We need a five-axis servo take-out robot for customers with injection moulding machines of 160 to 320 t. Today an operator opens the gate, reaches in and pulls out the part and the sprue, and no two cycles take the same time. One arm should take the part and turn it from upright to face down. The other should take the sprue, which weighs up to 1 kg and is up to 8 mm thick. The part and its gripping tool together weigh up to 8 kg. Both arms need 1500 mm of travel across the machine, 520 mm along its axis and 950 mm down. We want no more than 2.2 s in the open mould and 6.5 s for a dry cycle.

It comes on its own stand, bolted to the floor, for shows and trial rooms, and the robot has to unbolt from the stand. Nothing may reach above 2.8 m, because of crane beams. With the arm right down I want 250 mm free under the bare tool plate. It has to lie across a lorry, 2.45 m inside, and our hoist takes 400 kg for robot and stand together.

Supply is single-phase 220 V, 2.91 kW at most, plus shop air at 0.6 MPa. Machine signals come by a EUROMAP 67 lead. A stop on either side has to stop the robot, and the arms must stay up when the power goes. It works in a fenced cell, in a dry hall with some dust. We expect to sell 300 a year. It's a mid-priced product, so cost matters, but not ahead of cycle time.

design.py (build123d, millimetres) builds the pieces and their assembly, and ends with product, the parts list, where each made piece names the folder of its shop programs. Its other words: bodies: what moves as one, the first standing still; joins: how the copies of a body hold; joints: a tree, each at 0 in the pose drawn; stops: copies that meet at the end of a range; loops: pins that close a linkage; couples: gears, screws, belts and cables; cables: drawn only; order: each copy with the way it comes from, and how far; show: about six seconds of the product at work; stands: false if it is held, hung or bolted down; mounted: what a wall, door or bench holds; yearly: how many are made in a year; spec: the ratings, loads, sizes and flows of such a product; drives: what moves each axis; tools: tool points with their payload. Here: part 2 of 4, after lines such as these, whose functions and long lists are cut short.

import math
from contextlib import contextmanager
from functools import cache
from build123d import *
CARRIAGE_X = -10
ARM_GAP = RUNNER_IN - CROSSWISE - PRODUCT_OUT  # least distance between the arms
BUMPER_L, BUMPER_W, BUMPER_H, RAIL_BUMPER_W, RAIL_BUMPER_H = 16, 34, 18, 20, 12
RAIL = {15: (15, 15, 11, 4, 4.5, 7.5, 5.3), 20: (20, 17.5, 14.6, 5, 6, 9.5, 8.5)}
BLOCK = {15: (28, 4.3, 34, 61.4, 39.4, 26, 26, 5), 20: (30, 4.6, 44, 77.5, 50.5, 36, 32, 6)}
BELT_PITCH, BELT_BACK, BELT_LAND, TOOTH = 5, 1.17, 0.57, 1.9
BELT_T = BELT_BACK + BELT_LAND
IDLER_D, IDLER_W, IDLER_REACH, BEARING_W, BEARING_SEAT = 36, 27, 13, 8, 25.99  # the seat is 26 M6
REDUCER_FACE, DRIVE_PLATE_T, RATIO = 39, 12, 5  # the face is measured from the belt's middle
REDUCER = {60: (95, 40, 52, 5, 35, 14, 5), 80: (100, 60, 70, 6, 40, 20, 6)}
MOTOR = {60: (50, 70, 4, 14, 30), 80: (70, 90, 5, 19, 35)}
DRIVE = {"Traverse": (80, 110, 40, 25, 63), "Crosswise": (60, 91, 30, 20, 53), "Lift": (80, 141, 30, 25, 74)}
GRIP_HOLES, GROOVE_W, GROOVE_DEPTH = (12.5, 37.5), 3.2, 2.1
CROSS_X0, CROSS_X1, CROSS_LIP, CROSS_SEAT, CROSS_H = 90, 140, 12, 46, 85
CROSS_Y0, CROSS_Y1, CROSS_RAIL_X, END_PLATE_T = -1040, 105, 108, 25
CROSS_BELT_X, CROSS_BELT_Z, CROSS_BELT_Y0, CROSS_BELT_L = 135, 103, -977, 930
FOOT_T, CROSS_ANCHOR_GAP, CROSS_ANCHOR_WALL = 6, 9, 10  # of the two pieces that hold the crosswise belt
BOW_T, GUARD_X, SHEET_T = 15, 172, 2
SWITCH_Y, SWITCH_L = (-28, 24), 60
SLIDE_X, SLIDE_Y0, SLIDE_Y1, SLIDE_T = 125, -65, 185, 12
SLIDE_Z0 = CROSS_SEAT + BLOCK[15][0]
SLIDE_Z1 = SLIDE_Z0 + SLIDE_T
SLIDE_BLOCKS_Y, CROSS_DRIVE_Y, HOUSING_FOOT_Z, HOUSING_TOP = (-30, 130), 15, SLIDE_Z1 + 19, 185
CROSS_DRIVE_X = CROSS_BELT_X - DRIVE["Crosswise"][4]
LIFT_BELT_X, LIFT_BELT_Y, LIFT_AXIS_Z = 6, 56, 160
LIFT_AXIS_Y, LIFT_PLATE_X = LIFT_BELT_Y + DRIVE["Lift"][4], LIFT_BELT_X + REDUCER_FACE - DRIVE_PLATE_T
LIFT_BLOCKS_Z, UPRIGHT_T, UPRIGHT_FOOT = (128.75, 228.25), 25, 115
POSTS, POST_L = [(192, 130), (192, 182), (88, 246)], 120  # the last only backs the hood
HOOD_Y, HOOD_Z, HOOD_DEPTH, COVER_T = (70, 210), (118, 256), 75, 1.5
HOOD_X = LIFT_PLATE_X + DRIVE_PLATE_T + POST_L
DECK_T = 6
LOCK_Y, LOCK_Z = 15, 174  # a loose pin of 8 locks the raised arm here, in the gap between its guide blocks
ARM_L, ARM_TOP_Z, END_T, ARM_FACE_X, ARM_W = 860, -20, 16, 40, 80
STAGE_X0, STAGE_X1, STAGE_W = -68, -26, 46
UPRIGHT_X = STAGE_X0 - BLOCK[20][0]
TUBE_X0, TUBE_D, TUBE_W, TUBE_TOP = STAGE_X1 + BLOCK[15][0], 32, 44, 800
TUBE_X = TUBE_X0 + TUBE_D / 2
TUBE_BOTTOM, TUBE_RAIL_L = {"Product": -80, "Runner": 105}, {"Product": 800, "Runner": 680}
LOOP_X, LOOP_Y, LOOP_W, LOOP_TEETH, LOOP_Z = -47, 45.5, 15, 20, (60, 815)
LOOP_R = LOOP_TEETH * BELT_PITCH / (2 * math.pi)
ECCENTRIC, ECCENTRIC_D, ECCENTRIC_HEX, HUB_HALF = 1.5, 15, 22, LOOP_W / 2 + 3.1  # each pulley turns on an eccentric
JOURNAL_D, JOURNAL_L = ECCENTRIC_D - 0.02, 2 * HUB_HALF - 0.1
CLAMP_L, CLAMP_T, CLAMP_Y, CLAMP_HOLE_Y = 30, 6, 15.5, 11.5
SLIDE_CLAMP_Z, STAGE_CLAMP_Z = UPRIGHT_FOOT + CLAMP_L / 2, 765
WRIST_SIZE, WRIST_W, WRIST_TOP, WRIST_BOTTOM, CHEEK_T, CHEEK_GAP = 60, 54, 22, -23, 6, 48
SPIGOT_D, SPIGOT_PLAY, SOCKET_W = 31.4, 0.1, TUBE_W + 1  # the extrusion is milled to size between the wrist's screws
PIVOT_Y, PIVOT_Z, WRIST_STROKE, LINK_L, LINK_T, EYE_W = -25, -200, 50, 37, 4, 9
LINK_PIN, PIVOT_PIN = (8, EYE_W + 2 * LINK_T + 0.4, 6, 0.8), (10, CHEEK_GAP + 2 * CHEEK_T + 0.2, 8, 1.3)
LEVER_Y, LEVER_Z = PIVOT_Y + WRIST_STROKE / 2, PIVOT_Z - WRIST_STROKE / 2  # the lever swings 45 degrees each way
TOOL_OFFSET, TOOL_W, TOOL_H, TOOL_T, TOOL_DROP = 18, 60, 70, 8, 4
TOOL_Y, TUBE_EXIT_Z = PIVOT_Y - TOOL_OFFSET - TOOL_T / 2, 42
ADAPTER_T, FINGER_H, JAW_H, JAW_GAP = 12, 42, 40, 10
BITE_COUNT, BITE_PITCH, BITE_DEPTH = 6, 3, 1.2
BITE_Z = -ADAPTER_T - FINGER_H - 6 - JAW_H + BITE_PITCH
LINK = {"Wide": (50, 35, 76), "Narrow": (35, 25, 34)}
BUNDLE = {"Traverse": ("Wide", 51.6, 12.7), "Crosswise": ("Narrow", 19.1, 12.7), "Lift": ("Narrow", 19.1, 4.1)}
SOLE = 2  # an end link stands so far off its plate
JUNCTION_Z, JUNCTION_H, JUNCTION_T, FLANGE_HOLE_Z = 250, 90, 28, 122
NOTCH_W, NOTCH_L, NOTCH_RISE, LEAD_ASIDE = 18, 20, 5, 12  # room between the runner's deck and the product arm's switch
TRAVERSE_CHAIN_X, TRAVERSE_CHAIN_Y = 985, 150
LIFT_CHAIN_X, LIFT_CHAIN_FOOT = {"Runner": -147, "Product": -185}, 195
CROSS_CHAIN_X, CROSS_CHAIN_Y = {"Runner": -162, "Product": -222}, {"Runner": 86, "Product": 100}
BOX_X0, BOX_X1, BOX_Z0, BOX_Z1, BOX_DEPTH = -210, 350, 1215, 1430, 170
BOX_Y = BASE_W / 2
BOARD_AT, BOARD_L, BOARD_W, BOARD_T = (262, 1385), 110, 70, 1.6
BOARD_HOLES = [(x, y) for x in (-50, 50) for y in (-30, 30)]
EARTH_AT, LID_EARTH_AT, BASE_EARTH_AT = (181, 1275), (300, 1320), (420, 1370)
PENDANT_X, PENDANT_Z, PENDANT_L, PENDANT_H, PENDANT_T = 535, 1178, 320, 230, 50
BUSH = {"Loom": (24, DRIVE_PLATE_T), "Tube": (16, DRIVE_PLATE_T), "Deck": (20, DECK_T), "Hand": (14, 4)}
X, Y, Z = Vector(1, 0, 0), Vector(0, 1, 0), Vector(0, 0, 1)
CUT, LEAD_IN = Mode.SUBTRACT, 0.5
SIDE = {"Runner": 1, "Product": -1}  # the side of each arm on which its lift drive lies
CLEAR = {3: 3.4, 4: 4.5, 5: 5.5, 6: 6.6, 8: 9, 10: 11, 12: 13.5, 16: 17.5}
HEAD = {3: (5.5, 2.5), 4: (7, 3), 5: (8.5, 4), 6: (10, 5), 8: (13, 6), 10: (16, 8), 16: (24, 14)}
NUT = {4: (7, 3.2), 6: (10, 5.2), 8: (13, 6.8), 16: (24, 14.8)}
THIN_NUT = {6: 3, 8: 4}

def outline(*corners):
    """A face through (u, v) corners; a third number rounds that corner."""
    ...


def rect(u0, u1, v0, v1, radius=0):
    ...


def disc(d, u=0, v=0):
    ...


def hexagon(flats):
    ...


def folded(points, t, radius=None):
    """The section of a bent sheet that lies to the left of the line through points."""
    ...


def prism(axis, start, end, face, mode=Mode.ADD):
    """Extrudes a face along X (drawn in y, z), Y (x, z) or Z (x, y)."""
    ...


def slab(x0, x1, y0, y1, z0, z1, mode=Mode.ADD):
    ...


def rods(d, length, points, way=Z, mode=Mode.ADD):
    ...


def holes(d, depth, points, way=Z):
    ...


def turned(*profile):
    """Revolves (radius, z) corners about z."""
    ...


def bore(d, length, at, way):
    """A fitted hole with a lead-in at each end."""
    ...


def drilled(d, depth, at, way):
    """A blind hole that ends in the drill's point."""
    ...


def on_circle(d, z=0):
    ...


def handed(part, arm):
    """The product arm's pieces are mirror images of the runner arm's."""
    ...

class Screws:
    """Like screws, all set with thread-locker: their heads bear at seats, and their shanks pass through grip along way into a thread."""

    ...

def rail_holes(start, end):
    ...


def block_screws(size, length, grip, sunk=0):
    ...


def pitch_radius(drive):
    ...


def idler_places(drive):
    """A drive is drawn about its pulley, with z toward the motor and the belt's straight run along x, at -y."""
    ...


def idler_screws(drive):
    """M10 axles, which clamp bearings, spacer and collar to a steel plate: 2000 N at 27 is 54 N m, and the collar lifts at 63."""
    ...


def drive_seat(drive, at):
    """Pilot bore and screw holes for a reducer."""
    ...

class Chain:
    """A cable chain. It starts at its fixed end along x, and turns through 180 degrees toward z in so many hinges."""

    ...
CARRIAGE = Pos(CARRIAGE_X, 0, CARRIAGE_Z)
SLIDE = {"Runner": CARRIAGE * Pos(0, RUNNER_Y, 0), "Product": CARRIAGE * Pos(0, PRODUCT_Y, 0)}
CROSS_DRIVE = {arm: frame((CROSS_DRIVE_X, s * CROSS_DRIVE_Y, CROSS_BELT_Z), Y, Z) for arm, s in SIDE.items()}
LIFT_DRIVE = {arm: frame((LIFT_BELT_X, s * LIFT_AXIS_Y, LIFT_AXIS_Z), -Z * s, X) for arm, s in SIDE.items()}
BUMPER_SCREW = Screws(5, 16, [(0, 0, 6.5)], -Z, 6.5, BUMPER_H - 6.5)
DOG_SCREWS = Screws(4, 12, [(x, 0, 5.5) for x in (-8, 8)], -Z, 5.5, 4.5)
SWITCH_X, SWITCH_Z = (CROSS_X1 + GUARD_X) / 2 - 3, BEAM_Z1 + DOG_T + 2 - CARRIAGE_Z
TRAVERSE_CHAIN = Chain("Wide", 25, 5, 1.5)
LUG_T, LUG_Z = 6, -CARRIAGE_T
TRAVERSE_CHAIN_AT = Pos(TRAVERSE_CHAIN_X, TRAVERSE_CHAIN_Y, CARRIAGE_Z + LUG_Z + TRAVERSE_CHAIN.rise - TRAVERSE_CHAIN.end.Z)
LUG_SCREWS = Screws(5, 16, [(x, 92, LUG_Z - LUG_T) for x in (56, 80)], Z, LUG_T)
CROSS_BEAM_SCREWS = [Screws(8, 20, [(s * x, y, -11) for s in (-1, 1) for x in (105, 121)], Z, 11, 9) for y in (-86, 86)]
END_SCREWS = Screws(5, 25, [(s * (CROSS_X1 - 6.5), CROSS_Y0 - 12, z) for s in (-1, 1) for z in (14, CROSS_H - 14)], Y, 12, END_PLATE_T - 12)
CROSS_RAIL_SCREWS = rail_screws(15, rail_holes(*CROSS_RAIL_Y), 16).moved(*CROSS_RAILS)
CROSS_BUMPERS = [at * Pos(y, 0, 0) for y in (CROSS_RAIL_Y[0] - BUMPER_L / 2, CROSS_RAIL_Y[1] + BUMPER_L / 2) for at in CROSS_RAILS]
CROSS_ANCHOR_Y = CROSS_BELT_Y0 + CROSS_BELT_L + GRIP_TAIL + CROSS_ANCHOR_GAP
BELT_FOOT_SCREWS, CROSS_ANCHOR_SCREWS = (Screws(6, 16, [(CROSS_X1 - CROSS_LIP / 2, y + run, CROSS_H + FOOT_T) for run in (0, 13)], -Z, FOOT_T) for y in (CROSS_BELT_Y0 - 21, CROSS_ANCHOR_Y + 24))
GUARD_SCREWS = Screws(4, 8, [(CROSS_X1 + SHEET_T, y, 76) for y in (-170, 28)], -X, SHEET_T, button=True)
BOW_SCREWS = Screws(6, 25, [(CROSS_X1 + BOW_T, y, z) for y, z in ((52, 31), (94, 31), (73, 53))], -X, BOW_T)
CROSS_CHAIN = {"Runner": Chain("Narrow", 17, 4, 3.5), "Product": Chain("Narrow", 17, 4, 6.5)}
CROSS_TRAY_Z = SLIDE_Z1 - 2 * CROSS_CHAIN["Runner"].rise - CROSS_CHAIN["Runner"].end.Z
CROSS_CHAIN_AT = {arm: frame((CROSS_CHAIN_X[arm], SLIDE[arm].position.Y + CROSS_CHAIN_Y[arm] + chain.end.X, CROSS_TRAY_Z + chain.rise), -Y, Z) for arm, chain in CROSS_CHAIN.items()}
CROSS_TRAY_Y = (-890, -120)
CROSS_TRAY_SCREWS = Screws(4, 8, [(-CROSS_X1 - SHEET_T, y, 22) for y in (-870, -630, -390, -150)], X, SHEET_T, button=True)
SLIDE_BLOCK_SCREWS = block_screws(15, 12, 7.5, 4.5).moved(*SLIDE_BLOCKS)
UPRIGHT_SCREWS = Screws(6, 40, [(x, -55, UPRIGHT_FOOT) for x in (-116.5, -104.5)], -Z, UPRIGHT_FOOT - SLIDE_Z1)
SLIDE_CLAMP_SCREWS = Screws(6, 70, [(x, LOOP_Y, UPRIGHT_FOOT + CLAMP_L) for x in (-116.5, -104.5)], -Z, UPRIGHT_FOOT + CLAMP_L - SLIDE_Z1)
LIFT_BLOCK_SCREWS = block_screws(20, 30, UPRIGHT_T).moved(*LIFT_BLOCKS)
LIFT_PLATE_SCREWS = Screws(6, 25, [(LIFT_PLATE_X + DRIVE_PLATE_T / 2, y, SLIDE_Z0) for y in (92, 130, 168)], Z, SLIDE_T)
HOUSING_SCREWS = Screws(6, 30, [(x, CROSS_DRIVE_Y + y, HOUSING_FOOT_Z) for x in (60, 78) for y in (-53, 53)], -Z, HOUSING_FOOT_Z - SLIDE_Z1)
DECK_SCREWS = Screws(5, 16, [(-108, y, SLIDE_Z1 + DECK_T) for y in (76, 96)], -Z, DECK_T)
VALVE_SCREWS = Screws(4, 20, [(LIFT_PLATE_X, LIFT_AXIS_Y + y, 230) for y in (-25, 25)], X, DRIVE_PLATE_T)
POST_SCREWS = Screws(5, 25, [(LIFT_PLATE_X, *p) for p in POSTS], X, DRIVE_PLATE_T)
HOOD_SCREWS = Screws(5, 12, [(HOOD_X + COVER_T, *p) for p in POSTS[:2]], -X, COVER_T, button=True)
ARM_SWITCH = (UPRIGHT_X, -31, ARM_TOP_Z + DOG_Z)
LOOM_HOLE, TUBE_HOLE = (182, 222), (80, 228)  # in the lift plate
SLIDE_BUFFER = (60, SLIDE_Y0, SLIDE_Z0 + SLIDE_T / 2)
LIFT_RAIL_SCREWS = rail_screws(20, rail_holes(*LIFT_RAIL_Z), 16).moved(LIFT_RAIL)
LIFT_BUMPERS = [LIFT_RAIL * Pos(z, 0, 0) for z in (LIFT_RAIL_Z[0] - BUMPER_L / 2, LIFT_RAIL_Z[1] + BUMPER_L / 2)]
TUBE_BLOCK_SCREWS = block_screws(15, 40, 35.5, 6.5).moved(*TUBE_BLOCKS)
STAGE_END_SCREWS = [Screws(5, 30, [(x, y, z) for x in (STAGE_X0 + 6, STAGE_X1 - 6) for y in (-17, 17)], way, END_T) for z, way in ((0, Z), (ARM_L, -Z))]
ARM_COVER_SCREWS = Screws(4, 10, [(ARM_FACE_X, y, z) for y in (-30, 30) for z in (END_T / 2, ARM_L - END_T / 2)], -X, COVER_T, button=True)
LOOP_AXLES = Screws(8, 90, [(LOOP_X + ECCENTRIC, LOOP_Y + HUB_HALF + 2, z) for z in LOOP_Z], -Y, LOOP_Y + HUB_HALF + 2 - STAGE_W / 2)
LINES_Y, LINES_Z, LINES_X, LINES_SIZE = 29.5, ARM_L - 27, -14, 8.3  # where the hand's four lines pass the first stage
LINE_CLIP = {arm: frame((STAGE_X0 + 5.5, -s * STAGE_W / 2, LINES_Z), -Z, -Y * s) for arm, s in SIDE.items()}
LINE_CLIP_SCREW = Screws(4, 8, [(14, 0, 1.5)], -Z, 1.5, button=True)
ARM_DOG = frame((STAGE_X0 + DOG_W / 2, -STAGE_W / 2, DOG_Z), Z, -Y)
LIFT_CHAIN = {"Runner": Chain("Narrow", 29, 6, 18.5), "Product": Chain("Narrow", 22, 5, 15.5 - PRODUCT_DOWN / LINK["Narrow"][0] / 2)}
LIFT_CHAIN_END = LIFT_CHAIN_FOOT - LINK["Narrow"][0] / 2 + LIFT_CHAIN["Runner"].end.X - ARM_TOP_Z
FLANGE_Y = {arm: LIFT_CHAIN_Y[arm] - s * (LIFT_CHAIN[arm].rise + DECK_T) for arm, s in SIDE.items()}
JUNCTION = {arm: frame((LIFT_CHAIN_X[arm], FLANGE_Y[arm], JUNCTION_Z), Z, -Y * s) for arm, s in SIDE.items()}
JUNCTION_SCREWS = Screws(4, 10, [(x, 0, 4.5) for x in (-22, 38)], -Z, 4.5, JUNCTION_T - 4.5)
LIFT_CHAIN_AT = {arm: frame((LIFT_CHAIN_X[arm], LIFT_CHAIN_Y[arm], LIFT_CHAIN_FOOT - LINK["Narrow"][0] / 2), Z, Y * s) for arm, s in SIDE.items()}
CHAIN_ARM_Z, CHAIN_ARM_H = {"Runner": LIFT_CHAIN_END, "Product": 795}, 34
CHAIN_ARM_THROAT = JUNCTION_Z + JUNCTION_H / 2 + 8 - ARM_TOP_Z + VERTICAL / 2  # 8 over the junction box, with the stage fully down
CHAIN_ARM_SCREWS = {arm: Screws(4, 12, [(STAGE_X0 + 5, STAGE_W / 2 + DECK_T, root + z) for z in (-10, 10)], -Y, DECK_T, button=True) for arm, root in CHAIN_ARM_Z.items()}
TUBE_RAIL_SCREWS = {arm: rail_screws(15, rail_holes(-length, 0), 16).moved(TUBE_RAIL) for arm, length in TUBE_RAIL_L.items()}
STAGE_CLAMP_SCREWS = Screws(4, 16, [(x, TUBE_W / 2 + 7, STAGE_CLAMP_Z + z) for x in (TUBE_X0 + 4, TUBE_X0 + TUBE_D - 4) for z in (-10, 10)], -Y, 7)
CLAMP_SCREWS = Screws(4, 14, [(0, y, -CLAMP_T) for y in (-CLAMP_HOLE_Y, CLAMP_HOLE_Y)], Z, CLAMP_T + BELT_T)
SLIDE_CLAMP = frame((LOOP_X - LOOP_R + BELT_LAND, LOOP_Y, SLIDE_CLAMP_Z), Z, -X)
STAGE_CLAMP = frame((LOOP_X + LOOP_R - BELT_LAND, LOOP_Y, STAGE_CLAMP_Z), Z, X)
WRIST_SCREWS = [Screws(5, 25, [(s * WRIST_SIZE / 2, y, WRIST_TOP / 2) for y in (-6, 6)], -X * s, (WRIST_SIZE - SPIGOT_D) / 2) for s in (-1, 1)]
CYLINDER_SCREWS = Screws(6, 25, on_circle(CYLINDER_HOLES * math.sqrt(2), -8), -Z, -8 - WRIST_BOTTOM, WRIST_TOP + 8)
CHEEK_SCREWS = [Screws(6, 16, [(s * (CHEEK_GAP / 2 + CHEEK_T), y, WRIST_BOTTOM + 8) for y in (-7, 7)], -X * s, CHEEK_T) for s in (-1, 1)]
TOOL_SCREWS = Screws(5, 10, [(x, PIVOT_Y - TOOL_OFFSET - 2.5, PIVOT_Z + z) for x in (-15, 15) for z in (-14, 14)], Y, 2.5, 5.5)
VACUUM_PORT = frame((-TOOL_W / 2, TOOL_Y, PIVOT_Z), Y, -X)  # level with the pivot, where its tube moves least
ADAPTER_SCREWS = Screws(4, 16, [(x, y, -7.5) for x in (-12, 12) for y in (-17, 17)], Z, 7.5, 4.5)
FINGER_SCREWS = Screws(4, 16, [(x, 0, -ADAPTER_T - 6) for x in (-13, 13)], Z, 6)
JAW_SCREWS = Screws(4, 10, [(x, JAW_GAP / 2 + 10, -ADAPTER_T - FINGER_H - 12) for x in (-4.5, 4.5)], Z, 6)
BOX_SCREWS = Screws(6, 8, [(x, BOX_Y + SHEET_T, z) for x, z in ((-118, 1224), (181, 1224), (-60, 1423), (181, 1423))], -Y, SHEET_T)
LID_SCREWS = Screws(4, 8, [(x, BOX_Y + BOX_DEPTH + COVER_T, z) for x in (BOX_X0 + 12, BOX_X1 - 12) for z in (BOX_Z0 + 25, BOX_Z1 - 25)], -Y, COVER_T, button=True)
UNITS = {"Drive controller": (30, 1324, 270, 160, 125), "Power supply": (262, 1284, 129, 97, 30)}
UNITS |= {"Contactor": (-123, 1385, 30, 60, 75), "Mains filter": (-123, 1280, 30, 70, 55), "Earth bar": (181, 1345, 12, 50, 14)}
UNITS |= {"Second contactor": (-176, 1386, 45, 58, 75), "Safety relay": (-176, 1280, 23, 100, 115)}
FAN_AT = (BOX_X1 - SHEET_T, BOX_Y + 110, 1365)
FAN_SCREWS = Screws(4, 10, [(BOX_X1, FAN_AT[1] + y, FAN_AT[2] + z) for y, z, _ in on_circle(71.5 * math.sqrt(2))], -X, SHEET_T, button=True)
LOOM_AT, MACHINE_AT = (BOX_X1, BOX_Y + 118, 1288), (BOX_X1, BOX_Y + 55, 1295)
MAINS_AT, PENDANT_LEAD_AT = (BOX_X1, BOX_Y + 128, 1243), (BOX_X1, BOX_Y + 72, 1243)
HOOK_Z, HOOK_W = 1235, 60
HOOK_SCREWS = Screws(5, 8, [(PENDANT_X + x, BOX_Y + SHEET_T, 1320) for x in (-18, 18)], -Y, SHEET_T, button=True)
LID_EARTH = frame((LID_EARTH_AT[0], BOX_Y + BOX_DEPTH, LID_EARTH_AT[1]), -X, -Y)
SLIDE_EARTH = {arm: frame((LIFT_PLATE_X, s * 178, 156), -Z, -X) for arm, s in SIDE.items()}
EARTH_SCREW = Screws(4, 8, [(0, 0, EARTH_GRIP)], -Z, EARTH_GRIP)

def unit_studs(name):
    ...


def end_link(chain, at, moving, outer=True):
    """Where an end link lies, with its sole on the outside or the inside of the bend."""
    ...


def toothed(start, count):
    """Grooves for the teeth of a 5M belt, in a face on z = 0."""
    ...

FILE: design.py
def make_chain_lug():
    with BuildPart() as lug:
        x = TRAVERSE_CHAIN_X + TRAVERSE_CHAIN.end.X - CARRIAGE_X
        far = TRAVERSE_CHAIN_Y + TRAVERSE_CHAIN.width / 2
        prism(Z, LUG_Z - LUG_T, LUG_Z, outline((46, 82, 4), (92, 82, 4), (92, 110, 6), (x + 22, 110, 4), (x + 22, far, 4), (x - 22, far, 4), (46, 110, 4)))
        LUG_SCREWS.clear()
        TRAVERSE_CHAIN.screws().moved(CARRIAGE.inverse() * end_link(TRAVERSE_CHAIN, TRAVERSE_CHAIN_AT, True, False)).tap(LUG_T)
    return lug.part


def cross_section(side):
    """Extruded box with a lip that hides the guide and carries the belt."""
    lip = CROSS_X1 - CROSS_LIP
    shell = [(CROSS_X0, 0, 2), (CROSS_X1, 0, 2), (CROSS_X1, CROSS_H, 2), (lip, CROSS_H, 1), (lip, CROSS_SEAT, 1), (CROSS_X0, CROSS_SEAT, 1)]
    room = [(CROSS_X0 + 7, 10, 2), (lip, 10, 2), (lip, CROSS_SEAT - 10, 2), (CROSS_X0 + 7, CROSS_SEAT - 10, 2)]
    return outline(*[(side * u, *rest) for u, *rest in shell]) - outline(*[(side * u, *rest) for u, *rest in room])


def cross_beam(side):
    with BuildPart() as beam:
        prism(Y, CROSS_Y0, CROSS_Y1, cross_section(side))
        for screws in (*CROSS_BEAM_SCREWS, CROSS_RAIL_SCREWS, BUMPER_SCREW.moved(*CROSS_BUMPERS)):
            screws.tap(10)
        END_SCREWS.tap()
        if side > 0:
            BELT_FOOT_SCREWS.tap()
            CROSS_ANCHOR_SCREWS.tap()
        for screws in (GUARD_SCREWS, BOW_SCREWS) if side > 0 else (CROSS_TRAY_SCREWS,):
            screws.tap(CROSS_LIP)
    return beam.part


def make_near_cross_beam():
    return cross_beam(1)


def make_far_cross_beam():
    return cross_beam(-1)


def make_end_plate():
    with BuildPart() as plate:
        prism(Y, CROSS_Y0 - END_PLATE_T, CROSS_Y0, rect(-CROSS_X1, CROSS_X1, 0, CROSS_H, 6))
        fillet(plate.faces().sort_by(Axis.Y)[0].edges(), 5)
        END_SCREWS.clear()
    return plate.part


def make_cross_anchor():
    with BuildPart() as anchor:
        y, back, foot, top = CROSS_ANCHOR_Y, CROSS_ANCHOR_Y + CROSS_ANCHOR_WALL, CROSS_H + FOOT_T, CROSS_BELT_Z + 8
        prism(X, CROSS_X1 - CROSS_LIP, CROSS_X1 + 4, outline((y, CROSS_H), (y + 44, CROSS_H), (y + 44, foot), (back, foot, 5.5), (back, top, 2), (y, top, 2)))
        CROSS_ANCHOR_SCREWS.clear()
        holes(CLEAR[6], CROSS_ANCHOR_WALL, [(CROSS_BELT_X + BELT_BACK, y, CROSS_BELT_Z)], Y)
    return anchor.part


def make_switch_guard():
    """A shield with four slanted windows; its lower flange carries the two traverse switches."""
    with BuildPart() as guard:
        prism(Y, -190, 38, folded([(CROSS_X1, 83), (CROSS_X1, 62), (GUARD_X - SHEET_T, 62), (GUARD_X - SHEET_T, -8), (CROSS_X1 + 2, -8)], SHEET_T))
        for y in (-165, -120, -75, -30):
            prism(X, GUARD_X - SHEET_T, GUARD_X, outline((y - 16, 14, 2), (y + 8, 14, 2), (y + 18, 40, 2), (y - 6, 40, 2)), CUT)
        GUARD_SCREWS.clear()
        holes(12.5, SHEET_T, [(SWITCH_X, y, -8) for y in SWITCH_Y], -Z)
    return guard.part


def make_bow():
    """The bow over the carriage's tail. It carries nothing here; its holes would take ties for extra leads."""
    with BuildPart() as bow:
        outer = [(40, 20, 6), (450, 20, 16), (428, 312, 70), (305, 360, 120), (-140, 336, 90), (-208, 274, 6)]
        inner = [(-118, 274, 6), (-112, 300, 12), (315, 304, 45), (348, 250, 60), (352, 55, 50), (40, 64, 6)]
        prism(X, CROSS_X1, CROSS_X1 + BOW_T, outline(*outer, *inner))
        fillet(bow.faces().sort_by(Axis.X)[-1].edges(), 5)
        BOW_SCREWS.clear()
        holes(8, BOW_T, [(CROSS_X1, 374, z) for z in (96, 140, 162, 184, 206)], X)
    return bow.part


def make_cross_tray():
    with BuildPart() as tray:
        far = CROSS_CHAIN_X["Product"] - 22
        prism(Y, *CROSS_TRAY_Y, folded([(far, CROSS_TRAY_Z + 16), (far, CROSS_TRAY_Z - SHEET_T), (-CROSS_X1, CROSS_TRAY_Z - SHEET_T), (-CROSS_X1, 34)], SHEET_T))
        CROSS_TRAY_SCREWS.clear()
        for arm, chain in CROSS_CHAIN.items():
            chain.screws().moved(end_link(chain, CROSS_CHAIN_AT[arm], False)).clear_behind(SHEET_T)
    return tray.part


# ================================================================ slides
def slide_plate(arm):
    with BuildPart() as plate:
        prism(Z, SLIDE_Z0, SLIDE_Z1, rect(-SLIDE_X - 1, SLIDE_X + 1, SLIDE_Y0, SLIDE_Y1, 4) - rect(-88, 43, -44, 71, 4))
        SLIDE_BLOCK_SCREWS.clear()
        LIFT_PLATE_SCREWS.clear()
        for screws in (UPRIGHT_SCREWS, SLIDE_CLAMP_SCREWS, HOUSING_SCREWS, DECK_SCREWS, idler_screws("Crosswise").moved(CROSS_DRIVE["Runner"])):
            screws.tap(SLIDE_T)
        if arm == "Runner":
            Screws(6, 10, [SLIDE_BUFFER], Y, 0).tap()
    return handed(plate.part, arm)


def make_runner_slide_plate():
    return slide_plate("Runner")


def make_product_slide_plate():
    return slide_plate("Product")


def make_upright():
    """It carries the first stage's guide blocks; the product arm's is the same piece, turned about z."""
    with BuildPart() as upright:
        top, half = LIFT_BLOCKS_Z[1] + 30, BLOCK[20][2] / 2
        prism(X, UPRIGHT_X - UPRIGHT_T, UPRIGHT_X, outline((-63, SLIDE_Z1), (58, SLIDE_Z1), (58, UPRIGHT_FOOT), (half, UPRIGHT_FOOT, 6), (half, top, 4), (-half, top, 4), (-half, UPRIGHT_FOOT, 6), (-63, UPRIGHT_FOOT)))
        LIFT_BLOCK_SCREWS.clear()
        UPRIGHT_SCREWS.clear()
        SLIDE_CLAMP_SCREWS.clear()
        holes(12.5, UPRIGHT_T, [ARM_SWITCH], -X)
        holes(CLEAR[8], UPRIGHT_T, [(UPRIGHT_X, y, LOCK_Z) for y in (-LOCK_Y, LOCK_Y)], -X)  # for the lock pin, on either arm
    return upright.part


def make_slide_clamp():
    with BuildPart() as block:
        slab(UPRIGHT_X - UPRIGHT_T, LOOP_X - LOOP_R - BELT_BACK, LOOP_Y - CLAMP_Y, LOOP_Y + CLAMP_Y, UPRIGHT_FOOT, UPRIGHT_FOOT + CLAMP_L)
        SLIDE_CLAMP_SCREWS.clear()
        CLAMP_SCREWS.moved(SLIDE_CLAMP).tap()
    return block.part


def make_belt_clamp():
    with BuildPart() as clamp:
        slab(-CLAMP_L / 2, CLAMP_L / 2, -CLAMP_Y, CLAMP_Y, -CLAMP_T, 0)
        toothed(-2.5 * BELT_PITCH, 6)
        CLAMP_SCREWS.clear()
    return clamp.part


def make_drive_housing():
    """It holds a crosswise reducer over its pulley, open toward the belt."""
    with BuildPart() as housing:
        x, roof = CROSS_DRIVE_X, CROSS_BELT_Z + REDUCER_FACE - DRIVE_PLATE_T
        prism(Z, SLIDE_Z1, HOUSING_TOP, rect(x - 36, x + 42, CROSS_DRIVE_Y - 42, CROSS_DRIVE_Y + 42, 8))
        prism(Z, SLIDE_Z1, HOUSING_FOOT_Z, rect(x - 36, x + 14, CROSS_DRIVE_Y - 64, CROSS_DRIVE_Y + 64))
        prism(Z, SLIDE_Z1, roof, disc(66, x, CROSS_DRIVE_Y) + rect(x + 14, x + 50, CROSS_DRIVE_Y - 50, CROSS_DRIVE_Y + 50), CUT)
        holes(64, HOUSING_TOP, [(x, CROSS_DRIVE_Y, roof + DRIVE_PLATE_T)])
        prism(X, x + 38, x + 42, rect(CROSS_DRIVE_Y - 20, CROSS_DRIVE_Y + 20, 142, 176, 6), CUT)
        drive_seat("Crosswise", CROSS_DRIVE["Runner"])
        HOUSING_SCREWS.clear()
    return housing.part


def make_lift_plate():
    """It carries a lift reducer, its idlers and the valves; the product arm's is the same piece, turned about z."""
    with BuildPart() as plate:
        prism(X, LIFT_PLATE_X, LIFT_PLATE_X + DRIVE_PLATE_T, outline((80, SLIDE_Z1), (SLIDE_Y1, SLIDE_Z1), (202, 110, 6), (202, 254, 6), (80, 254, 6), (62, 216, 6), (62, 104, 6)))
        drive_seat("Lift", LIFT_DRIVE["Runner"])
        idler_screws("Lift").moved(LIFT_DRIVE["Runner"]).tap(DRIVE_PLATE_T)
        LIFT_PLATE_SCREWS.tap()
        VALVE_SCREWS.clear()
        POST_SCREWS.clear()
        EARTH_SCREW.moved(SLIDE_EARTH["Runner"]).tap(DRIVE_PLATE_T)
        holes(*BUSH["Loom"], [(LIFT_PLATE_X, *LOOM_HOLE)], X)
        holes(*BUSH["Tube"], [(LIFT_PLATE_X, *TUBE_HOLE)], X)
    return plate.part


def make_hood_post():
    with BuildPart() as post:
        turned((0, 0), (5.5, 0), (6, 0.5), (6, POST_L - 0.5), (5.5, POST_L), (0, POST_L))
        Screws(5, 14, [(0, 0, 0)], Z, 0).tap()
        Screws(5, 14, [(0, 0, POST_L)], -Z, 0).tap()
    return post.part


def hood(arm):
    """The L-shaped cover of the valves, notched for the lift motor."""
    with BuildPart() as cover:
        (y0, y1), (z0, z1), face = HOOD_Y, HOOD_Z, HOOD_X + COVER_T
        prism(Z, z0, z1, folded([(face, y0), (face, y1), (face - HOOD_DEPTH, y1)], COVER_T, 6))
        prism(X, HOOD_X, face, rect(y0 - 10, LIFT_AXIS_Y + 44, z0 - 10, LIFT_AXIS_Z + 51, 3), CUT)
        prism(Y, y1 - COVER_T, y1, outline((face - HOOD_DEPTH, z0), (face - HOOD_DEPTH + 16, z0), (face - HOOD_DEPTH, z0 + 16)), CUT)
        HOOD_SCREWS.clear()
    return handed(cover.part, arm)


def make_runner_hood():
    return hood("Runner")


def make_product_hood():
    return hood("Product")


def chain_deck(arm):
    """It pulls the crosswise chain along, and its flange holds the foot of the lift chain and the junction box."""
    s, lane, half = SIDE[arm], LIFT_CHAIN_X[arm], LINK["Narrow"][2] / 2
    with BuildPart() as deck:
        line = [(FLANGE_Y[arm], JUNCTION_Z + JUNCTION_H / 2), (FLANGE_Y[arm], SLIDE_Z1), (s * 66, SLIDE_Z1)]
        prism(X, lane - half, lane + half, folded(line[::s], DECK_T, 10))
        far = CROSS_CHAIN_X[arm] - half
        prism(Z, SLIDE_Z1, SLIDE_Z1 + DECK_T, rect(far, -96, s * 66, s * 106, 4))
        if arm == "Product":
            prism(Z, SLIDE_Z1, SLIDE_Z1 + DECK_T, rect(far, lane + half, -90, CROSS_CHAIN_Y[arm] + 16, 4))
        else:  # the product arm's switch enters this notch as the buffer between the slides gives
            edge, root = lane + half, ARM_SWITCH[2] + NOTCH_RISE
            notch = outline((edge, SLIDE_Z1), (edge, root + NOTCH_RISE), (edge - NOTCH_W, root, 3), (edge - NOTCH_W, SLIDE_Z1))
            prism(Y, FLANGE_Y[arm], FLANGE_Y[arm] + NOTCH_L, notch, CUT)
        DECK_SCREWS.sided(arm).clear()
        JUNCTION_SCREWS.moved(JUNCTION[arm]).tap(DECK_T)
        holes(*BUSH["Deck"], [(lane, FLANGE_Y[arm], FLANGE_HOLE_Z)], Y * s)
        LIFT_CHAIN[arm].screws().moved(end_link(LIFT_CHAIN[arm], LIFT_CHAIN_AT[arm], False)).tap(DECK_T)
        CROSS_CHAIN[arm].screws().moved(SLIDE[arm].inverse() * CARRIAGE * end_link(CROSS_CHAIN[arm], CROSS_CHAIN_AT[arm], True)).tap(DECK_T)
    return deck.part


def make_runner_chain_deck():
    return chain_deck("Runner")


def make_product_chain_deck():
    return chain_deck("Product")


# ================================================================ telescopic arms
def stage_section():
    return rect(STAGE_X0, STAGE_X1, -STAGE_W / 2, STAGE_W / 2, 2) - rect(STAGE_X0 + 11, STAGE_X1 - 11, 7 - STAGE_W / 2, STAGE_W / 2 - 7, 2)


def make_first_stage():
    """Dog and clip have their holes on both sides, and each chain arm has its own, so that one piece serves both arms."""
    with BuildPart() as stage:
        prism(Z, END_T, ARM_L - END_T, stage_section())
        LIFT_RAIL_SCREWS.tap(11)
        BUMPER_SCREW.moved(*LIFT_BUMPERS).tap(11)
        TUBE_BLOCK_SCREWS.clear()
        for screws in STAGE_END_SCREWS:
            screws.tap()
        holes(8.2, STAGE_W, [at.position for at in LOOP_AXLES.mouths()], -Y)
        holes(CLEAR[8], STAGE_X1 - STAGE_X0, [(STAGE_X0, -LOCK_Y, LOCK_Z - ARM_TOP_Z)], X)  # for the lock pin
        for arm in SIDE:
            CHAIN_ARM_SCREWS[arm].tap()
            LINE_CLIP_SCREW.moved(LINE_CLIP[arm]).tap()
            DOG_SCREWS.moved(ARM_DOG).sided(arm).tap()
    return stage.part


def make_end_block():
    """A fork round the second stage, with an ear for the belt's tension screw."""
    with BuildPart() as block:
        w, face, back = ARM_W / 2 - COVER_T, ARM_FACE_X - COVER_T, STAGE_W / 2 + 1
        drive_side = [(STAGE_X0, back, 3), (-42, back, 8), (-8, 63, 5), (18, 63, 5), (24, w, 6), (face, w, 1), (face, 24, 1), (-15, 24, 4)]
        other_side = [(-15, -24, 4), (face, -24, 1), (face, -w, 1), (-20, -w, 5), (-30, -back, 8), (STAGE_X0, -back, 3)]
        prism(Z, 0, END_T, outline(*drive_side, *other_side))
        STAGE_END_SCREWS[0].clear()
        ARM_COVER_SCREWS.tap()
        holes(CLEAR[6], END_T, [(LIFT_BELT_X, LIFT_BELT_Y - BELT_BACK)])
    return block.part


def make_eccentric():
    """A spanner turns it about its bolt, 1.5 each way, to tighten the doubling belt"""
    with BuildPart() as eccentric:
        shoulder = LOOP_Y - HUB_HALF - STAGE_W / 2
        r, end = JOURNAL_D / 2, shoulder + JOURNAL_L
        prism(Z, 0, shoulder, hexagon(ECCENTRIC_HEX))
        turned((0, shoulder), (r, shoulder), (r, end - LEAD_IN), (r - LEAD_IN, end), (0, end))
        holes(8.1, 40, [(ECCENTRIC, 0)])
    return eccentric.part


def make_arm_cover():
    with BuildPart() as cover:
        w = ARM_W / 2
        prism(Z, 0, ARM_L, folded([(-15, -w), (ARM_FACE_X, -w), (ARM_FACE_X, w), (-15, w)], COVER_T, 2))
        for z in (0, ARM_L - END_T - 1):  # the flanges end at the end blocks
            for s in (-1, 1):
                slab(-16, ARM_FACE_X, s * 35.5, s * w, z, z + END_T + 1, CUT)
        ARM_COVER_SCREWS.clear()
    return cover.part


def chain_arm(arm):
    """The product arm's is cranked: it reaches over the runner's junction box when the slides stand together"""
    with BuildPart() as bar:
        lane, half, root = LIFT_CHAIN_X[arm], LINK["Narrow"][2] / 2, STAGE_X0 + 13
        low, top, foot = CHAIN_ARM_Z[arm] - CHAIN_ARM_H / 2, CHAIN_ARM_Z[arm] + CHAIN_ARM_H / 2, LIFT_CHAIN_END - CHAIN_ARM_H / 2
        crank = [(lane + half, foot, 3), (lane + half, CHAIN_ARM_THROAT, 5), (root - 65, CHAIN_ARM_THROAT, 10), (root - 30, low, 10)] if arm == "Product" else []
        prism(Y, STAGE_W / 2, STAGE_W / 2 + DECK_T, outline((lane - half, foot, 3), *crank, (root, low, 3), (root, top, 3), (lane - half, top, 3)))
        CHAIN_ARM_SCREWS[arm].clear()
        holes(4, DECK_T, [(LIFT_CHAIN_X[arm] + p.Y, STAGE_W / 2, LIFT_CHAIN_END) for p in LIFT_CHAIN[arm].screws().seats], Y)
    return bar.part


def make_runner_chain_arm():
    return chain_arm("Runner")


def make_product_chain_arm():
    return chain_arm("Product")


def tube_profile():
    return rect(TUBE_X0, TUBE_X0 + TUBE_D, -TUBE_W / 2, TUBE_W / 2, 3) - rect(TUBE_X0 + 8, TUBE_X0 + TUBE_D - 8, 4 - TUBE_W / 2, TUBE_W / 2 - 4, 3)


def second_stage(arm):
    with BuildPart() as stage:
        end = Pos(TUBE_X, 0, TUBE_BOTTOM[arm])
        prism(Z, TUBE_BOTTOM[arm], TUBE_TOP, tube_profile())
        TUBE_RAIL_SCREWS[arm].tap(8)
        STAGE_CLAMP_SCREWS.sided(arm).tap()
        holes(CLEAR[8], 12, [(TUBE_X0, -LOCK_Y, LOCK_Z - ARM_TOP_Z)], X)  # for the lock pin
        if arm == "Product":
            for s in (-1, 1):  # flats for the wrist's socket, which run out in the cutter's radius
                prism(Y, -TUBE_W / 2, TUBE_W / 2, Pos(TUBE_X + s * (SPIGOT_D / 2 + 10), TUBE_BOTTOM[arm]) * rect(-10, 10, -10, WRIST_TOP + 10, 8), CUT)
            for screws in WRIST_SCREWS:
                screws.moved(end).tap(8)
            holes(BUSH["Hand"][0], 7, [(TUBE_X, -TUBE_W / 2, TUBE_BOTTOM[arm] + TUBE_EXIT_Z)], Y)  # way out for the wrist's tubes
        else:
            ADAPTER_SCREWS.moved(end).tap()
    return stage.part


def make_product_second_stage():
    return second_stage("Product")


def make_runner_second_stage():
    return second_stage("Runner")


def make_stage_clamp():
    with BuildPart() as clamp:
        x, y = LOOP_X + LOOP_R + BELT_BACK, TUBE_W / 2
        prism(Z, STAGE_CLAMP_Z - CLAMP_L / 2, STAGE_CLAMP_Z + CLAMP_L / 2, outline((x, y + 2), (x + 8, y + 2, 6), (x + 10, y), (TUBE_X0 + TUBE_D, y), (TUBE_X0 + TUBE_D, y + 7), (x + 9, y + 7, 6), (x + 9, LOOP_Y + CLAMP_Y), (x, LOOP_Y + CLAMP_Y)))
        STAGE_CLAMP_SCREWS.clear()
        CLAMP_SCREWS.moved(STAGE_CLAMP).tap(12)
    return clamp.part


# ================================================================ wrist and sprue gripper
def make_wrist_block():
    with BuildPart() as block:
        half = WRIST_SIZE / 2
        prism(Z, WRIST_BOTTOM, WRIST_TOP, rect(-half, half, -WRIST_W / 2, WRIST_W / 2, 4))
        for s in (-1, 1):  # the cheeks lie flush
            slab(s * CHEEK_GAP / 2, s * half, -half, half, WRIST_BOTTOM, WRIST_BOTTOM + 16, CUT)
        prism(Z, 0, WRIST_TOP, rect(-(SPIGOT_D + SPIGOT_PLAY) / 2, (SPIGOT_D + SPIGOT_PLAY) / 2, -SOCKET_W / 2, SOCKET_W / 2, 3), CUT)
        CYLINDER_SCREWS.clear()
        for screws in WRIST_SCREWS:
            screws.clear()
        for screws in CHEEK_SCREWS:
            screws.tap()
    return block.part


def make_wrist_cheek():
    with BuildPart() as cheek:
        top, low = WRIST_BOTTOM + 16, PIVOT_Z - 15
        prism(X, CHEEK_GAP / 2, CHEEK_GAP / 2 + CHEEK_T, outline((-26, top, 2), (20, top, 2), (14, low, 8), (PIVOT_Y - 14, low, 12), (PIVOT_Y - 14, PIVOT_Z + 16, 12), (-26, PIVOT_Z + 40, 20)))
        for z in range(-165, -30, 18):
            prism(X, CHEEK_GAP / 2, CHEEK_GAP / 2 + CHEEK_T, rect(-17, 7, z - 4, z + 4, 3), CUT)
        CHEEK_SCREWS[1].clear()
        holes(10, CHEEK_T, [(CHEEK_GAP / 2, PIVOT_Y, PIVOT_Z)], X)
    return cheek.part


def make_knuckle():
    """It turns on two bronze bushes; the links pull on its lever."""
    with BuildPart() as knuckle:
        half, face = CHEEK_GAP / 2 - 0.2, PIVOT_Y - TOOL_OFFSET
        prism(X, -half, half, outline((face, PIVOT_Z - 20), (face + 12, PIVOT_Z - 20, 4), (PIVOT_Y + 11, PIVOT_Z - 6, 10), (PIVOT_Y + 11, PIVOT_Z + 6, 10), (face + 12, PIVOT_Z + 20, 4), (face, PIVOT_Z + 20)))
        lever = outline((face, PIVOT_Z - 20), (LEVER_Y + 10, LEVER_Z - 12, 8), (LEVER_Y + 10, LEVER_Z + 4, 10), (PIVOT_Y + 11, PIVOT_Z + 6, 10), (face + 12, PIVOT_Z + 20, 4), (face, PIVOT_Z + 20))
        prism(X, -EYE_W / 2, EYE_W / 2, lever)
        bore(14, 2 * half, (-half, PIVOT_Y, PIVOT_Z), X)
        holes(8, EYE_W, [(-EYE_W / 2, LEVER_Y, LEVER_Z)], X)
        TOOL_SCREWS.tap()
    return knuckle.part


def make_tool_plate():
    with BuildPart() as plate:
        face, z = PIVOT_Y - TOOL_OFFSET, PIVOT_Z - TOOL_DROP
        prism(Y, face - TOOL_T, face, rect(-TOOL_W / 2, TOOL_W / 2, z - TOOL_H / 2, z + TOOL_H / 2, 6))
        TOOL_SCREWS.clear()
        holes(6, TOOL_T, [(x, face, z + v) for x in (-22, 22) for v in (-28, 28)], -Y)  # four M6 for the tool frame
        # The vacuum comes in at the side, and leaves by an M5 port underneath, for the hose of the mould's own suction frame
        for mouth, way, depth in ((VACUUM_PORT.position, X, TOOL_W / 2), ((0, TOOL_Y, z - TOOL_H / 2), Z, TOOL_H / 2 + TOOL_DROP)):
            holes(5, 6, [mouth], way)
            drilled(4.2, depth + 6, mouth, way)
    return plate.part


def make_wrist_link():
    with BuildPart() as link:
        with BuildSketch():
            SlotCenterToCenter(LINK_L, 16)
        extrude(amount=LINK_T / 2, both=True)
        holes(8, LINK_T, [(s * LINK_L / 2, 0, -LINK_T / 2) for s in (-1, 1)])
    return link.part


def clip_pin(d, grip, groove, clip):
    """A headed pin with a groove for a DIN 6799 clip."""
    with BuildPart() as pin:
        r, end = d / 2 - 0.02, grip + clip + 2.5
        turned((0, -2), (r + 1.7, -2), (r + 2, -1.7), (r + 2, 0), (r, 0), (r, grip), (groove / 2, grip), (groove / 2, grip + clip), (r, grip + clip), (r, end - 0.6), (r - 0.6, end), (0, end))
    return pin.part


def make_link_pin():
    return clip_pin(*LINK_PIN)


def make_pivot_pin():
    return clip_pin(*PIVOT_PIN)


def make_gripper_adapter():
    with BuildPart() as adapter:
        prism(Z, -ADAPTER_T, 0, rect(-17, 17, -TUBE_W / 2 - 0.5, TUBE_W / 2 + 0.5, 3))
        ADAPTER_SCREWS.clear()
        FINGER_SCREWS.tap(ADAPTER_T)
        holes(BUSH["Hand"][0], ADAPTER_T, [(0, 0)], -Z)  # for the gripper's tubes and lead
    return adapter.part


def make_jaw():
    with BuildPart() as jaw:
        top, y = -ADAPTER_T - FINGER_H - 6, JAW_GAP / 2
        bite = [(y + BITE_DEPTH * (s == 0), BITE_Z + BITE_PITCH * k + s * BITE_DEPTH) for k in range(BITE_COUNT) for s in (-1, 0, 1)]
        prism(X, -9, 9, outline((y, top), (y + 15, top), (y + 15, top - 6), (y + 5.5, top - 6), (y + 5.5, top - JAW_H), (y, top - JAW_H), *bite))
        JAW_SCREWS.clear()
    return jaw.part

# ================================================================ control box
def make_box_chassis():
    with BuildPart() as box:
        far = BOX_Y + BOX_DEPTH
        prism(Z, BOX_Z0, BOX_Z1, folded([(BOX_X0 + 22, far), (BOX_X0, far), (BOX_X0, BOX_Y), (BOX_X1, BOX_Y), (BOX_X1, far), (BOX_X1 - 22, far)], SHEET_T))
        BOX_SCREWS.clear()
        FAN_SCREWS.clear()
        holes(5.4, SHEET_T, [at.position for at in LID_SCREWS.mouths()], -Y)  # for self-clinching nuts
        for name in UNITS:
            holes(4, SHEET_T, unit_studs(name), Y)
        holes(4.2, SHEET_T, [(BOARD_AT[0] + u, BOX_Y, BOARD_AT[1] + v) for u, v in BOARD_HOLES], Y)
        holes(4, SHEET_T, [(EARTH_AT[0], BOX_Y, EARTH_AT[1])], Y)
        for k in range(-3, 4):  # air comes in at one end and leaves through the fan
            half = 30 - 2 * k * k
            prism(X, BOX_X1 - SHEET_T, BOX_X1, rect(FAN_AT[1] - half, FAN_AT[1] + half, FAN_AT[2] + 10 * k - 3, FAN_AT[2] + 10 * k + 3, 2), CUT)
            prism(X, BOX_X0, BOX_X0 + SHEET_T, rect(BOX_Y + 85, BOX_Y + 145, 1300 + 12 * k - 3, 1300 + 12 * k + 3, 2), CUT)
        prism(X, BOX_X1 - SHEET_T, BOX_X1, rect(LOOM_AT[1] - 32, LOOM_AT[1] + 32, LOOM_AT[2] - 13, LOOM_AT[2] + 13, 3), CUT)
        holes(20.2, SHEET_T, [MAINS_AT, MACHINE_AT, PENDANT_LEAD_AT], -X)
    return box.part


def make_box_lid():
    with BuildPart() as lid:
        far, z0, z1 = BOX_Y + BOX_DEPTH + COVER_T, BOX_Z0 - 2 * COVER_T, BOX_Z1 + 2 * COVER_T
        prism(X, BOX_X0, BOX_X1, folded([(BOX_Y + 3, z0), (far, z0), (far, z1), (BOX_Y + 3, z1)], COVER_T))
        LID_SCREWS.clear()
        holes(4, COVER_T, [LID_EARTH.position], Y)
    return lid.part


def make_relay_board():
    with BuildPart() as board:
        slab(-BOARD_L / 2, BOARD_L / 2, -BOARD_W / 2, BOARD_W / 2, 0, BOARD_T)
        holes(3.2, BOARD_T, BOARD_HOLES)
    return board.part


def make_pendant_hook():
    with BuildPart() as hook:
        y = BOX_Y + 27
        prism(X, PENDANT_X - HOOK_W / 2, PENDANT_X + HOOK_W / 2, folded([(BOX_Y, 1332), (BOX_Y, HOOK_Z - SHEET_T), (y, HOOK_Z - SHEET_T), (y, HOOK_Z + 10)], SHEET_T))
        HOOK_SCREWS.clear()
    return hook.part


# ================================================================ bought: standard parts
@cache
def make_screw(d, length, button=False):
    """ISO 4762 cap screw or ISO 7380 button screw."""
    with BuildPart() as screw:
        across, key = HEAD[d]
        if button:
            high, key, across = 0.55 * d, key - 0.5 * (d - 3), 1.9 * d
            turned((0, 0), (across / 2, 0), (across / 2, 0.15 * high), (0.36 * across, 0.7 * high), (0.22 * across, high), (0, high))
        else:
            high = d
            turned((0, 0), (across / 2, 0), (across / 2, 0.9 * d), (across / 2 - 0.1 * d, d), (0, d))
        rods(d, length, [(0, 0, 0)], -Z)
        prism(Z, 0.45 * high, high, hexagon(key), CUT)
    return screw.part


def make_nut(d, thin=False):
    with BuildPart() as nut:
        prism(Z, 0, THIN_NUT[d] if thin else NUT[d][1], hexagon(NUT[d][0]) - disc(d))
    return nut.part


def make_clinch_nut():
    with BuildPart() as nut:
        turned((2, -0.9), (2.7, -0.9), (2.7, 0), (3.95, 0), (3.95, 2), (2, 2))
    return nut.part


def make_hex_bolt(d, length):
    with BuildPart() as bolt:
        prism(Z, 0, 10, hexagon(NUT[d][0]))
        rods(d, length, [(0, 0, 0)], -Z)
    return bolt.part


def make_stud(d, length):
    """Threaded rod or clinch stud, from z = 0 to length, which may be negative."""
    with BuildPart() as stud:
        turned((0, 0), (d / 2, 0), (d / 2, length - math.copysign(0.5, length)), (d / 2 - 0.5, length), (0, length))
    return stud.part


def make_ring(bore, outside, length):
    with BuildPart() as ring:
        rods(outside, length, [(0, 0, 0)])
        holes(bore, length, [(0, 0, 0)])
    return ring.part


def make_set_screw():
    with BuildPart() as screw:
        rods(4, 6, [(0, 0, 0)], -Z)
        prism(Z, -2.3, 0, hexagon(2), CUT)
    return screw.part


def make_clip(groove, outside, t):
    with BuildPart() as clip:
        prism(Z, 0, t, disc(outside) - disc(groove) - outline((0, -0.41 * groove), (outside, -0.6 * groove), (outside, 0.6 * groove), (0, 0.41 * groove)))
    return clip.part


def make_bumper(width, height):
    """At a rail's end it is wider than the rail, to meet the block beside its channel; on top of a rail it meets the block's back."""
    with BuildPart() as bumper:
        prism(Z, 0, height, rect(-BUMPER_L / 2, BUMPER_L / 2, -width / 2, width / 2, 2))
        BUMPER_SCREW.clear()
    return bumper.part


def make_slide_buffer():
    with BuildPart() as buffer:
        length = ARM_GAP + 2 * SLIDE_Y0
        turned((0, -10), (3, -10), (3, 0), (10, 0), (10, length, 3), (0, length))
    return buffer.part


# ================================================================ bought: guides
def rail_section(size, play=0):
    width, h, waist = RAIL[size][:3]
    w, n = width / 2 + play, waist / 2 + play
    half = [(w, -play), (w, h * 0.45), (n, h * 0.58), (n, h * 0.68), (w, h * 0.8), (w, h * 0.95 + play), (w - h * 0.05, h + play)]
    return outline(*half, *[(-u, v) for u, v in half[::-1]])


def make_rail(size, start, end, stations=None):
    _, height, _, _, hole, counterbore, sink = RAIL[size]
    with BuildPart() as rail:
        prism(X, start, end, rail_section(size))
        with Locations(*[(s, 0, height) for s in stations or rail_holes(start, end)]):
            CounterBoreHole(hole / 2, counterbore / 2, sink)
    return rail.part


def make_block(size):
    height, gap, width, length, steel, *_, deep = BLOCK[size]
    with BuildPart() as block:
        slab(-steel / 2, steel / 2, -width / 2, width / 2, gap, height)
        slab(-length / 2, length / 2, 0.6 - width / 2, width / 2 - 0.6, gap, height - 1.2)  # end caps with wipers
        prism(X, -length, length, rail_section(size, 0.1), CUT)
        holes(RAIL[size][3], deep, block_screws(size, 0, 0).seats, -Z)
    return block.part


# ================================================================ bought: belts and pulleys
TOOTH_FORM = [(-1.45, 0), (-0.85, TOOTH), (0.85, TOOTH), (1.45, 0)]  # along the belt, and depth under the land


def make_belt_run(length, width):
    """An open belt's straight run, land on z = 0, punched for the grips."""
    teeth = [(BELT_PITCH * k + u, -depth) for k in range(1, length // BELT_PITCH) for u, depth in TOOTH_FORM]
    with BuildPart() as belt:
        prism(Y, -width / 2, width / 2, outline((0, BELT_T), (0, 0), *teeth, (length, 0), (length, BELT_T)))
        holes(CLEAR[5], 8, [(x, 0, -4) for s in GRIP_HOLES for x in (s, length - s)])
    return belt.part


def polar(radius, angle):
    return radius * math.cos(angle), radius * math.sin(angle)


def make_belt_bight(drive):
    """The same belt where it leaves its run, passes under two idlers and wraps the pulley. It travels with the drive, so it is a piece of its own, closed along the run"""
    _, _, teeth, width, reach = DRIVE[drive]
    r, (x, y) = pitch_radius(drive), idler_places(drive)[1]
    wrap = [polar(r - BELT_LAND - depth, (BELT_PITCH * k + u) / r - math.pi / 2) for k in range(teeth // 4 + 1, 3 * teeth // 4 + (teeth % 4 > 0)) for u, depth in TOOTH_FORM]
    with BuildPart() as belt:
        body = disc(2 * (r + BELT_BACK)) + rect(-r - BELT_BACK, r + BELT_BACK, y, 0) + rect(4.3 - x, x - 4.3, -reach, y) - disc(IDLER_D, x, y) - disc(IDLER_D, -x, y)
        room = outline((r - BELT_LAND, y), (r - BELT_LAND, 0), *wrap, (BELT_LAND - r, 0), (BELT_LAND - r, y))
        room += rect(4.3 - x, x - 4.3, 0.5 - reach, y) - disc(IDLER_D + 2 * BELT_T, x, y) - disc(IDLER_D + 2 * BELT_T, -x, y)
        prism(Z, -width / 2, width / 2, body - room)
    return belt.part


def pulley_teeth(teeth, phase=-math.pi / 2):
    r = teeth * BELT_PITCH / (2 * math.pi)
    groove = [(-1.7, 0), (-1.1, 2.16), (1.1, 2.16), (1.7, 0)]
    return outline(*[polar(r - BELT_LAND - 0.03 - depth, (BELT_PITCH * k + u) / r + phase) for k in range(teeth) for u, depth in groove])


def make_pulley(drive):
    size, _, teeth, width, _ = DRIVE[drive]
    *_, shaft, key = REDUCER[size]
    with BuildPart() as pulley:
        face = width / 2 + 1
        prism(Z, -face, face, pulley_teeth(teeth))
        rods(2 * pitch_radius(drive) + 3.5, 1.5, [(0, 0, face), (0, 0, -face - 1.5)])
        rods(shaft + 17, REDUCER_FACE - 5 - face, [(0, 0, face)])
        holes(shaft, 80, [(0, 0, -40)])
        slab(-key / 2, key / 2, 0, -shaft / 2 - 2.6, -40, 40, CUT)
        holes(4, 30, [(0, 0, 20)], -Y)
    return pulley.part


def make_loop_belt():
    """The doubling belt, about its lower pulley. Its teeth are drawn on the pulleys only, as the runs travel with their clamps"""
    span, land, back = LOOP_Z[1] - LOOP_Z[0], LOOP_R - BELT_LAND, LOOP_R + BELT_BACK
    wrap = [(land, 0), *(polar(land - depth, (BELT_PITCH * (k + 0.5) + u) / LOOP_R) for k in range(LOOP_TEETH // 2) for u, depth in TOOTH_FORM), (-land, 0)]
    inside = [(u, span + v) for u, v in wrap] + [(-u, -v) for u, v in wrap]
    with BuildPart() as belt:
        prism(Z, -LOOP_W / 2, LOOP_W / 2, disc(2 * back) + disc(2 * back, 0, span) + rect(-back, back, 0, span) - outline(*inside))
    return belt.part


def make_loop_pulley():
    with BuildPart() as pulley:
        face = LOOP_W / 2 + 1
        prism(Z, -face, face, pulley_teeth(LOOP_TEETH, math.pi / LOOP_TEETH))
        rods(2 * LOOP_R + 3.5, 1.5, [(0, 0, face), (0, 0, -face - 1.5)])
        holes(18.1, 30, [(0, 0, -15)])
    return pulley.part


def make_loop_hub():
    """The inner rings of its two 6802 bearings."""
    with BuildPart() as hub:
        half = [(ECCENTRIC_D / 2, HUB_HALF), (10, HUB_HALF), (10, HUB_HALF - 0.5), (9, HUB_HALF - 0.5)]
        turned(*half, *[(r, -z) for r, z in half[::-1]])
    return hub.part


# ================================================================ bought: reducers and motors; a reducer's face and a motor's flange lie on z = 0
def motor_screws(size):
    _, circle, d, *_ = MOTOR[size]
    return Screws(d, 16, on_circle(circle, 8), -Z, 8)


def hub_screw(size):
    """It draws the slit hub shut on the motor's shaft."""
    return Screws(4, 12, [(MOTOR[size][3] / 2 + 3.5, -4.5, REDUCER[size][0] - 12)], Y, 4.5, size / 2)


def octagon(size, corner):
    a, b = size / 2, size / 2 - corner
    return outline((a, -b), (a, b), (b, a), (-b, a), (-a, b), (-a, -b), (-b, -a), (b, -a))


def make_reducer(size):
    length, pilot, circle, d, _, shaft, _ = REDUCER[size]
    motor_pilot, motor_circle, motor_screw, motor_shaft, motor_shaft_l = MOTOR[size]
    with BuildPart() as case:
        r = size / 2
        turned((0, -3), (pilot / 2 - 0.02, -3), (pilot / 2 - 0.02, 0), (r - 1, 0), (r, 1), (r, length - 46), (r - 5, length - 41), (r - 5, length - 14), (0, length - 14))
        prism(Z, length - 14, length, octagon(size, 4))
        holes(shaft + 5.1, 40, [(0, 0, -3)])
        holes(shaft + 15.1, 20, [(0, 0, 10)])
        holes(8, size / 2, hub_screw(size).seats, -Y)
        holes(motor_shaft + 22, motor_shaft_l + 10, [(0, 0, length)], -Z)
        holes(12.1, length, [(0, 0, 0)])
        holes(motor_pilot, 4, [(0, 0, length)], -Z)
        holes(d, 12, on_circle(circle))
        holes(motor_screw, 12, on_circle(motor_circle, length), -Z)
    return case.part


def make_reducer_output(size):
    *_, length, shaft, key = REDUCER[size]
    with BuildPart() as output:
        r = shaft / 2
        turned((0, -length), (r - 0.5, -length), (r - 0.01, 0.5 - length), (r - 0.01, -5), (r + 2.5, -5), (r + 2.5, 10.05), (r + 7.5, 10.05), (r + 7.5, 29.95), (6.05, 29.95), (6.05, 15), (0, 15))
        slab(0.01 - key / 2, key / 2 - 0.01, 0, -r - 2.5, 3 - length, -8)  # DIN 6885 key
    return output.part


def make_reducer_input(size):
    """The sun wheel's shaft, with the slit hub that clamps the motor's shaft."""
    length, shaft, shaft_l = REDUCER[size][0], *MOTOR[size][3:]
    with BuildPart() as hub:
        rods(12, length - shaft_l - 20, [(0, 0, 15.1)])
        rods(shaft + 19, shaft_l + 5, [(0, 0, length - shaft_l - 9.9)])
        holes(shaft, shaft_l, [(0, 0, length)], -Z)
        slab(0, 30, -0.5, 0.5, length - 22, length, CUT)
        hub_screw(size).clear()
        hub_screw(size).tap(15)
    return hub.part


def make_motor(drive):
    size, length = DRIVE[drive][:2]
    pilot, circle, d, shaft, _ = MOTOR[size]
    with BuildPart() as case:
        prism(Z, 0, length - 26, octagon(size, 4))
        corner = circle / math.sqrt(8) - HEAD[d][0] / 2 - 1
        for turn in range(0, 360, 90):  # grooves down to the flange's screws
            prism(Z, 8, length, Rot(0, 0, turn) * rect(corner, size, corner, size, 4), CUT)
        prism(Z, length - 26, length, octagon(size - 6, size / 4))  # encoder cover
        chamfer(case.faces().sort_by(Axis.Z)[-1].edges(), 3)
        rods(pilot - 0.04, 3, [(0, 0, 0)], -Z)
        slab(size / 2, size / 2 + 11, -11, 11, length - 62, length - 40)  # power plug
        slab(size / 2 - 3, size / 2 + 8, -9, 9, length - 24, length - 6)  # encoder plug
        holes(shaft + 0.1, 20, [(0, 0, -3)])
        holes(size * 0.55, length - 62, [(0, 0, 14)])
        motor_screws(size).clear()
    return case.part


def make_rotor(drive):
    size, length = DRIVE[drive][:2]
    *_, shaft, shaft_l = MOTOR[size]
    with BuildPart() as rotor:
        rods(shaft, shaft_l + 20, [(0, 0, -shaft_l)])
        rods(size * 0.55 - 1, length - 62.1, [(0, 0, 14.05)])
    return rotor.part


# ================================================================ bought: cable chains, pneumatics, electrics
def make_link(kind, end=False):
    """Outer plates with eyes at x = 0, inner plates with pins one pitch on. An end link has a drilled sole and no top bar."""
    pitch, height, width = LINK[kind]
    r, w = height / 2, width / 2
    with BuildPart() as link:
        for s in (-1, 1):
            prism(Y, s * w, s * (w - 2.5), disc(height) + rect(0, pitch - r - 0.5, -r, r) - disc(8.5))
            prism(Y, s * (w - 2.7), s * (w - 5.2), disc(height, pitch) + rect(r + 0.5, pitch, -r, r))
            slab(r + 0.5, pitch - r - 0.5, s * (w - 2.5), s * (w - 2.7), -r, r)
            rods(8, 2.7, [(pitch, s * w, 0)], -Y * s)
        for s in (-1,) if end else (-1, 1):
            slab(r + 0.5, pitch - r - 0.5, -w, w, s * r, s * (r - 2.5))
        if end:
            slab(r + 0.5, pitch - r - 0.5, -w, w, -r, -r - SOLE)
            slab(pitch / 2 - 4, pitch / 2 + 4, 4.5 - w, w - 4.5, r - 5, r - 2, CUT)  # grooves for the cable clamp
            Chain(kind, 2, 1, 0).screws().clear()
    return link.part


def make_cable_clamp(drive):
    """A rubber block round the bundle, whose tongues snap into an end link's plates, over its screws. Its slit is left out"""
    link, wide, high = BUNDLE[drive]
    pitch, height, width = LINK[link]
    with BuildPart() as clamp:
        w, r = width / 2 - 5.2, height / 2
        prism(X, pitch / 2 - 4, pitch / 2 + 4, rect(-w, w, 4.8 - r, r) + rect(-w - 0.6, w + 0.6, r - 5, r - 2) - rect(-wide / 2, wide / 2, -high / 2, high / 2))
    return clamp.part


def make_line_clip():
    """A P-clip round the hand's four lines."""
    with BuildPart() as clip:
        middle = LINES_Y - STAGE_W / 2
        prism(Y, -5, 5, rect(-5.6, 5.6, 0, middle + 5.6) + rect(0, 19, 0, 1.5) - Pos(0, middle) * rect(-LINES_SIZE / 2, LINES_SIZE / 2, -LINES_SIZE / 2, LINES_SIZE / 2))
        LINE_CLIP_SCREW.clear()
    return clip.part


def make_stage_plug():
    """It holds the four lines where they enter the second stage."""
    with BuildPart() as plug:
        x, y = TUBE_D / 2 - 7.9, TUBE_W / 2 - 3.9
        prism(Z, -8, 0, rect(-x, x, -y, y, 3.1) - rect(-LINES_SIZE / 2, LINES_SIZE / 2, -LINES_SIZE / 2, LINES_SIZE / 2))
    return plug.part


def make_switch():
    """Inductive switch M12 x 1, its face on z = 0."""
    with BuildPart() as switch:
        turned((0, 0), (5.5, 0), (5.5, 3), (6, 3), (6, SWITCH_L), (3.5, SWITCH_L + 6), (0, SWITCH_L + 6))
    return switch.part
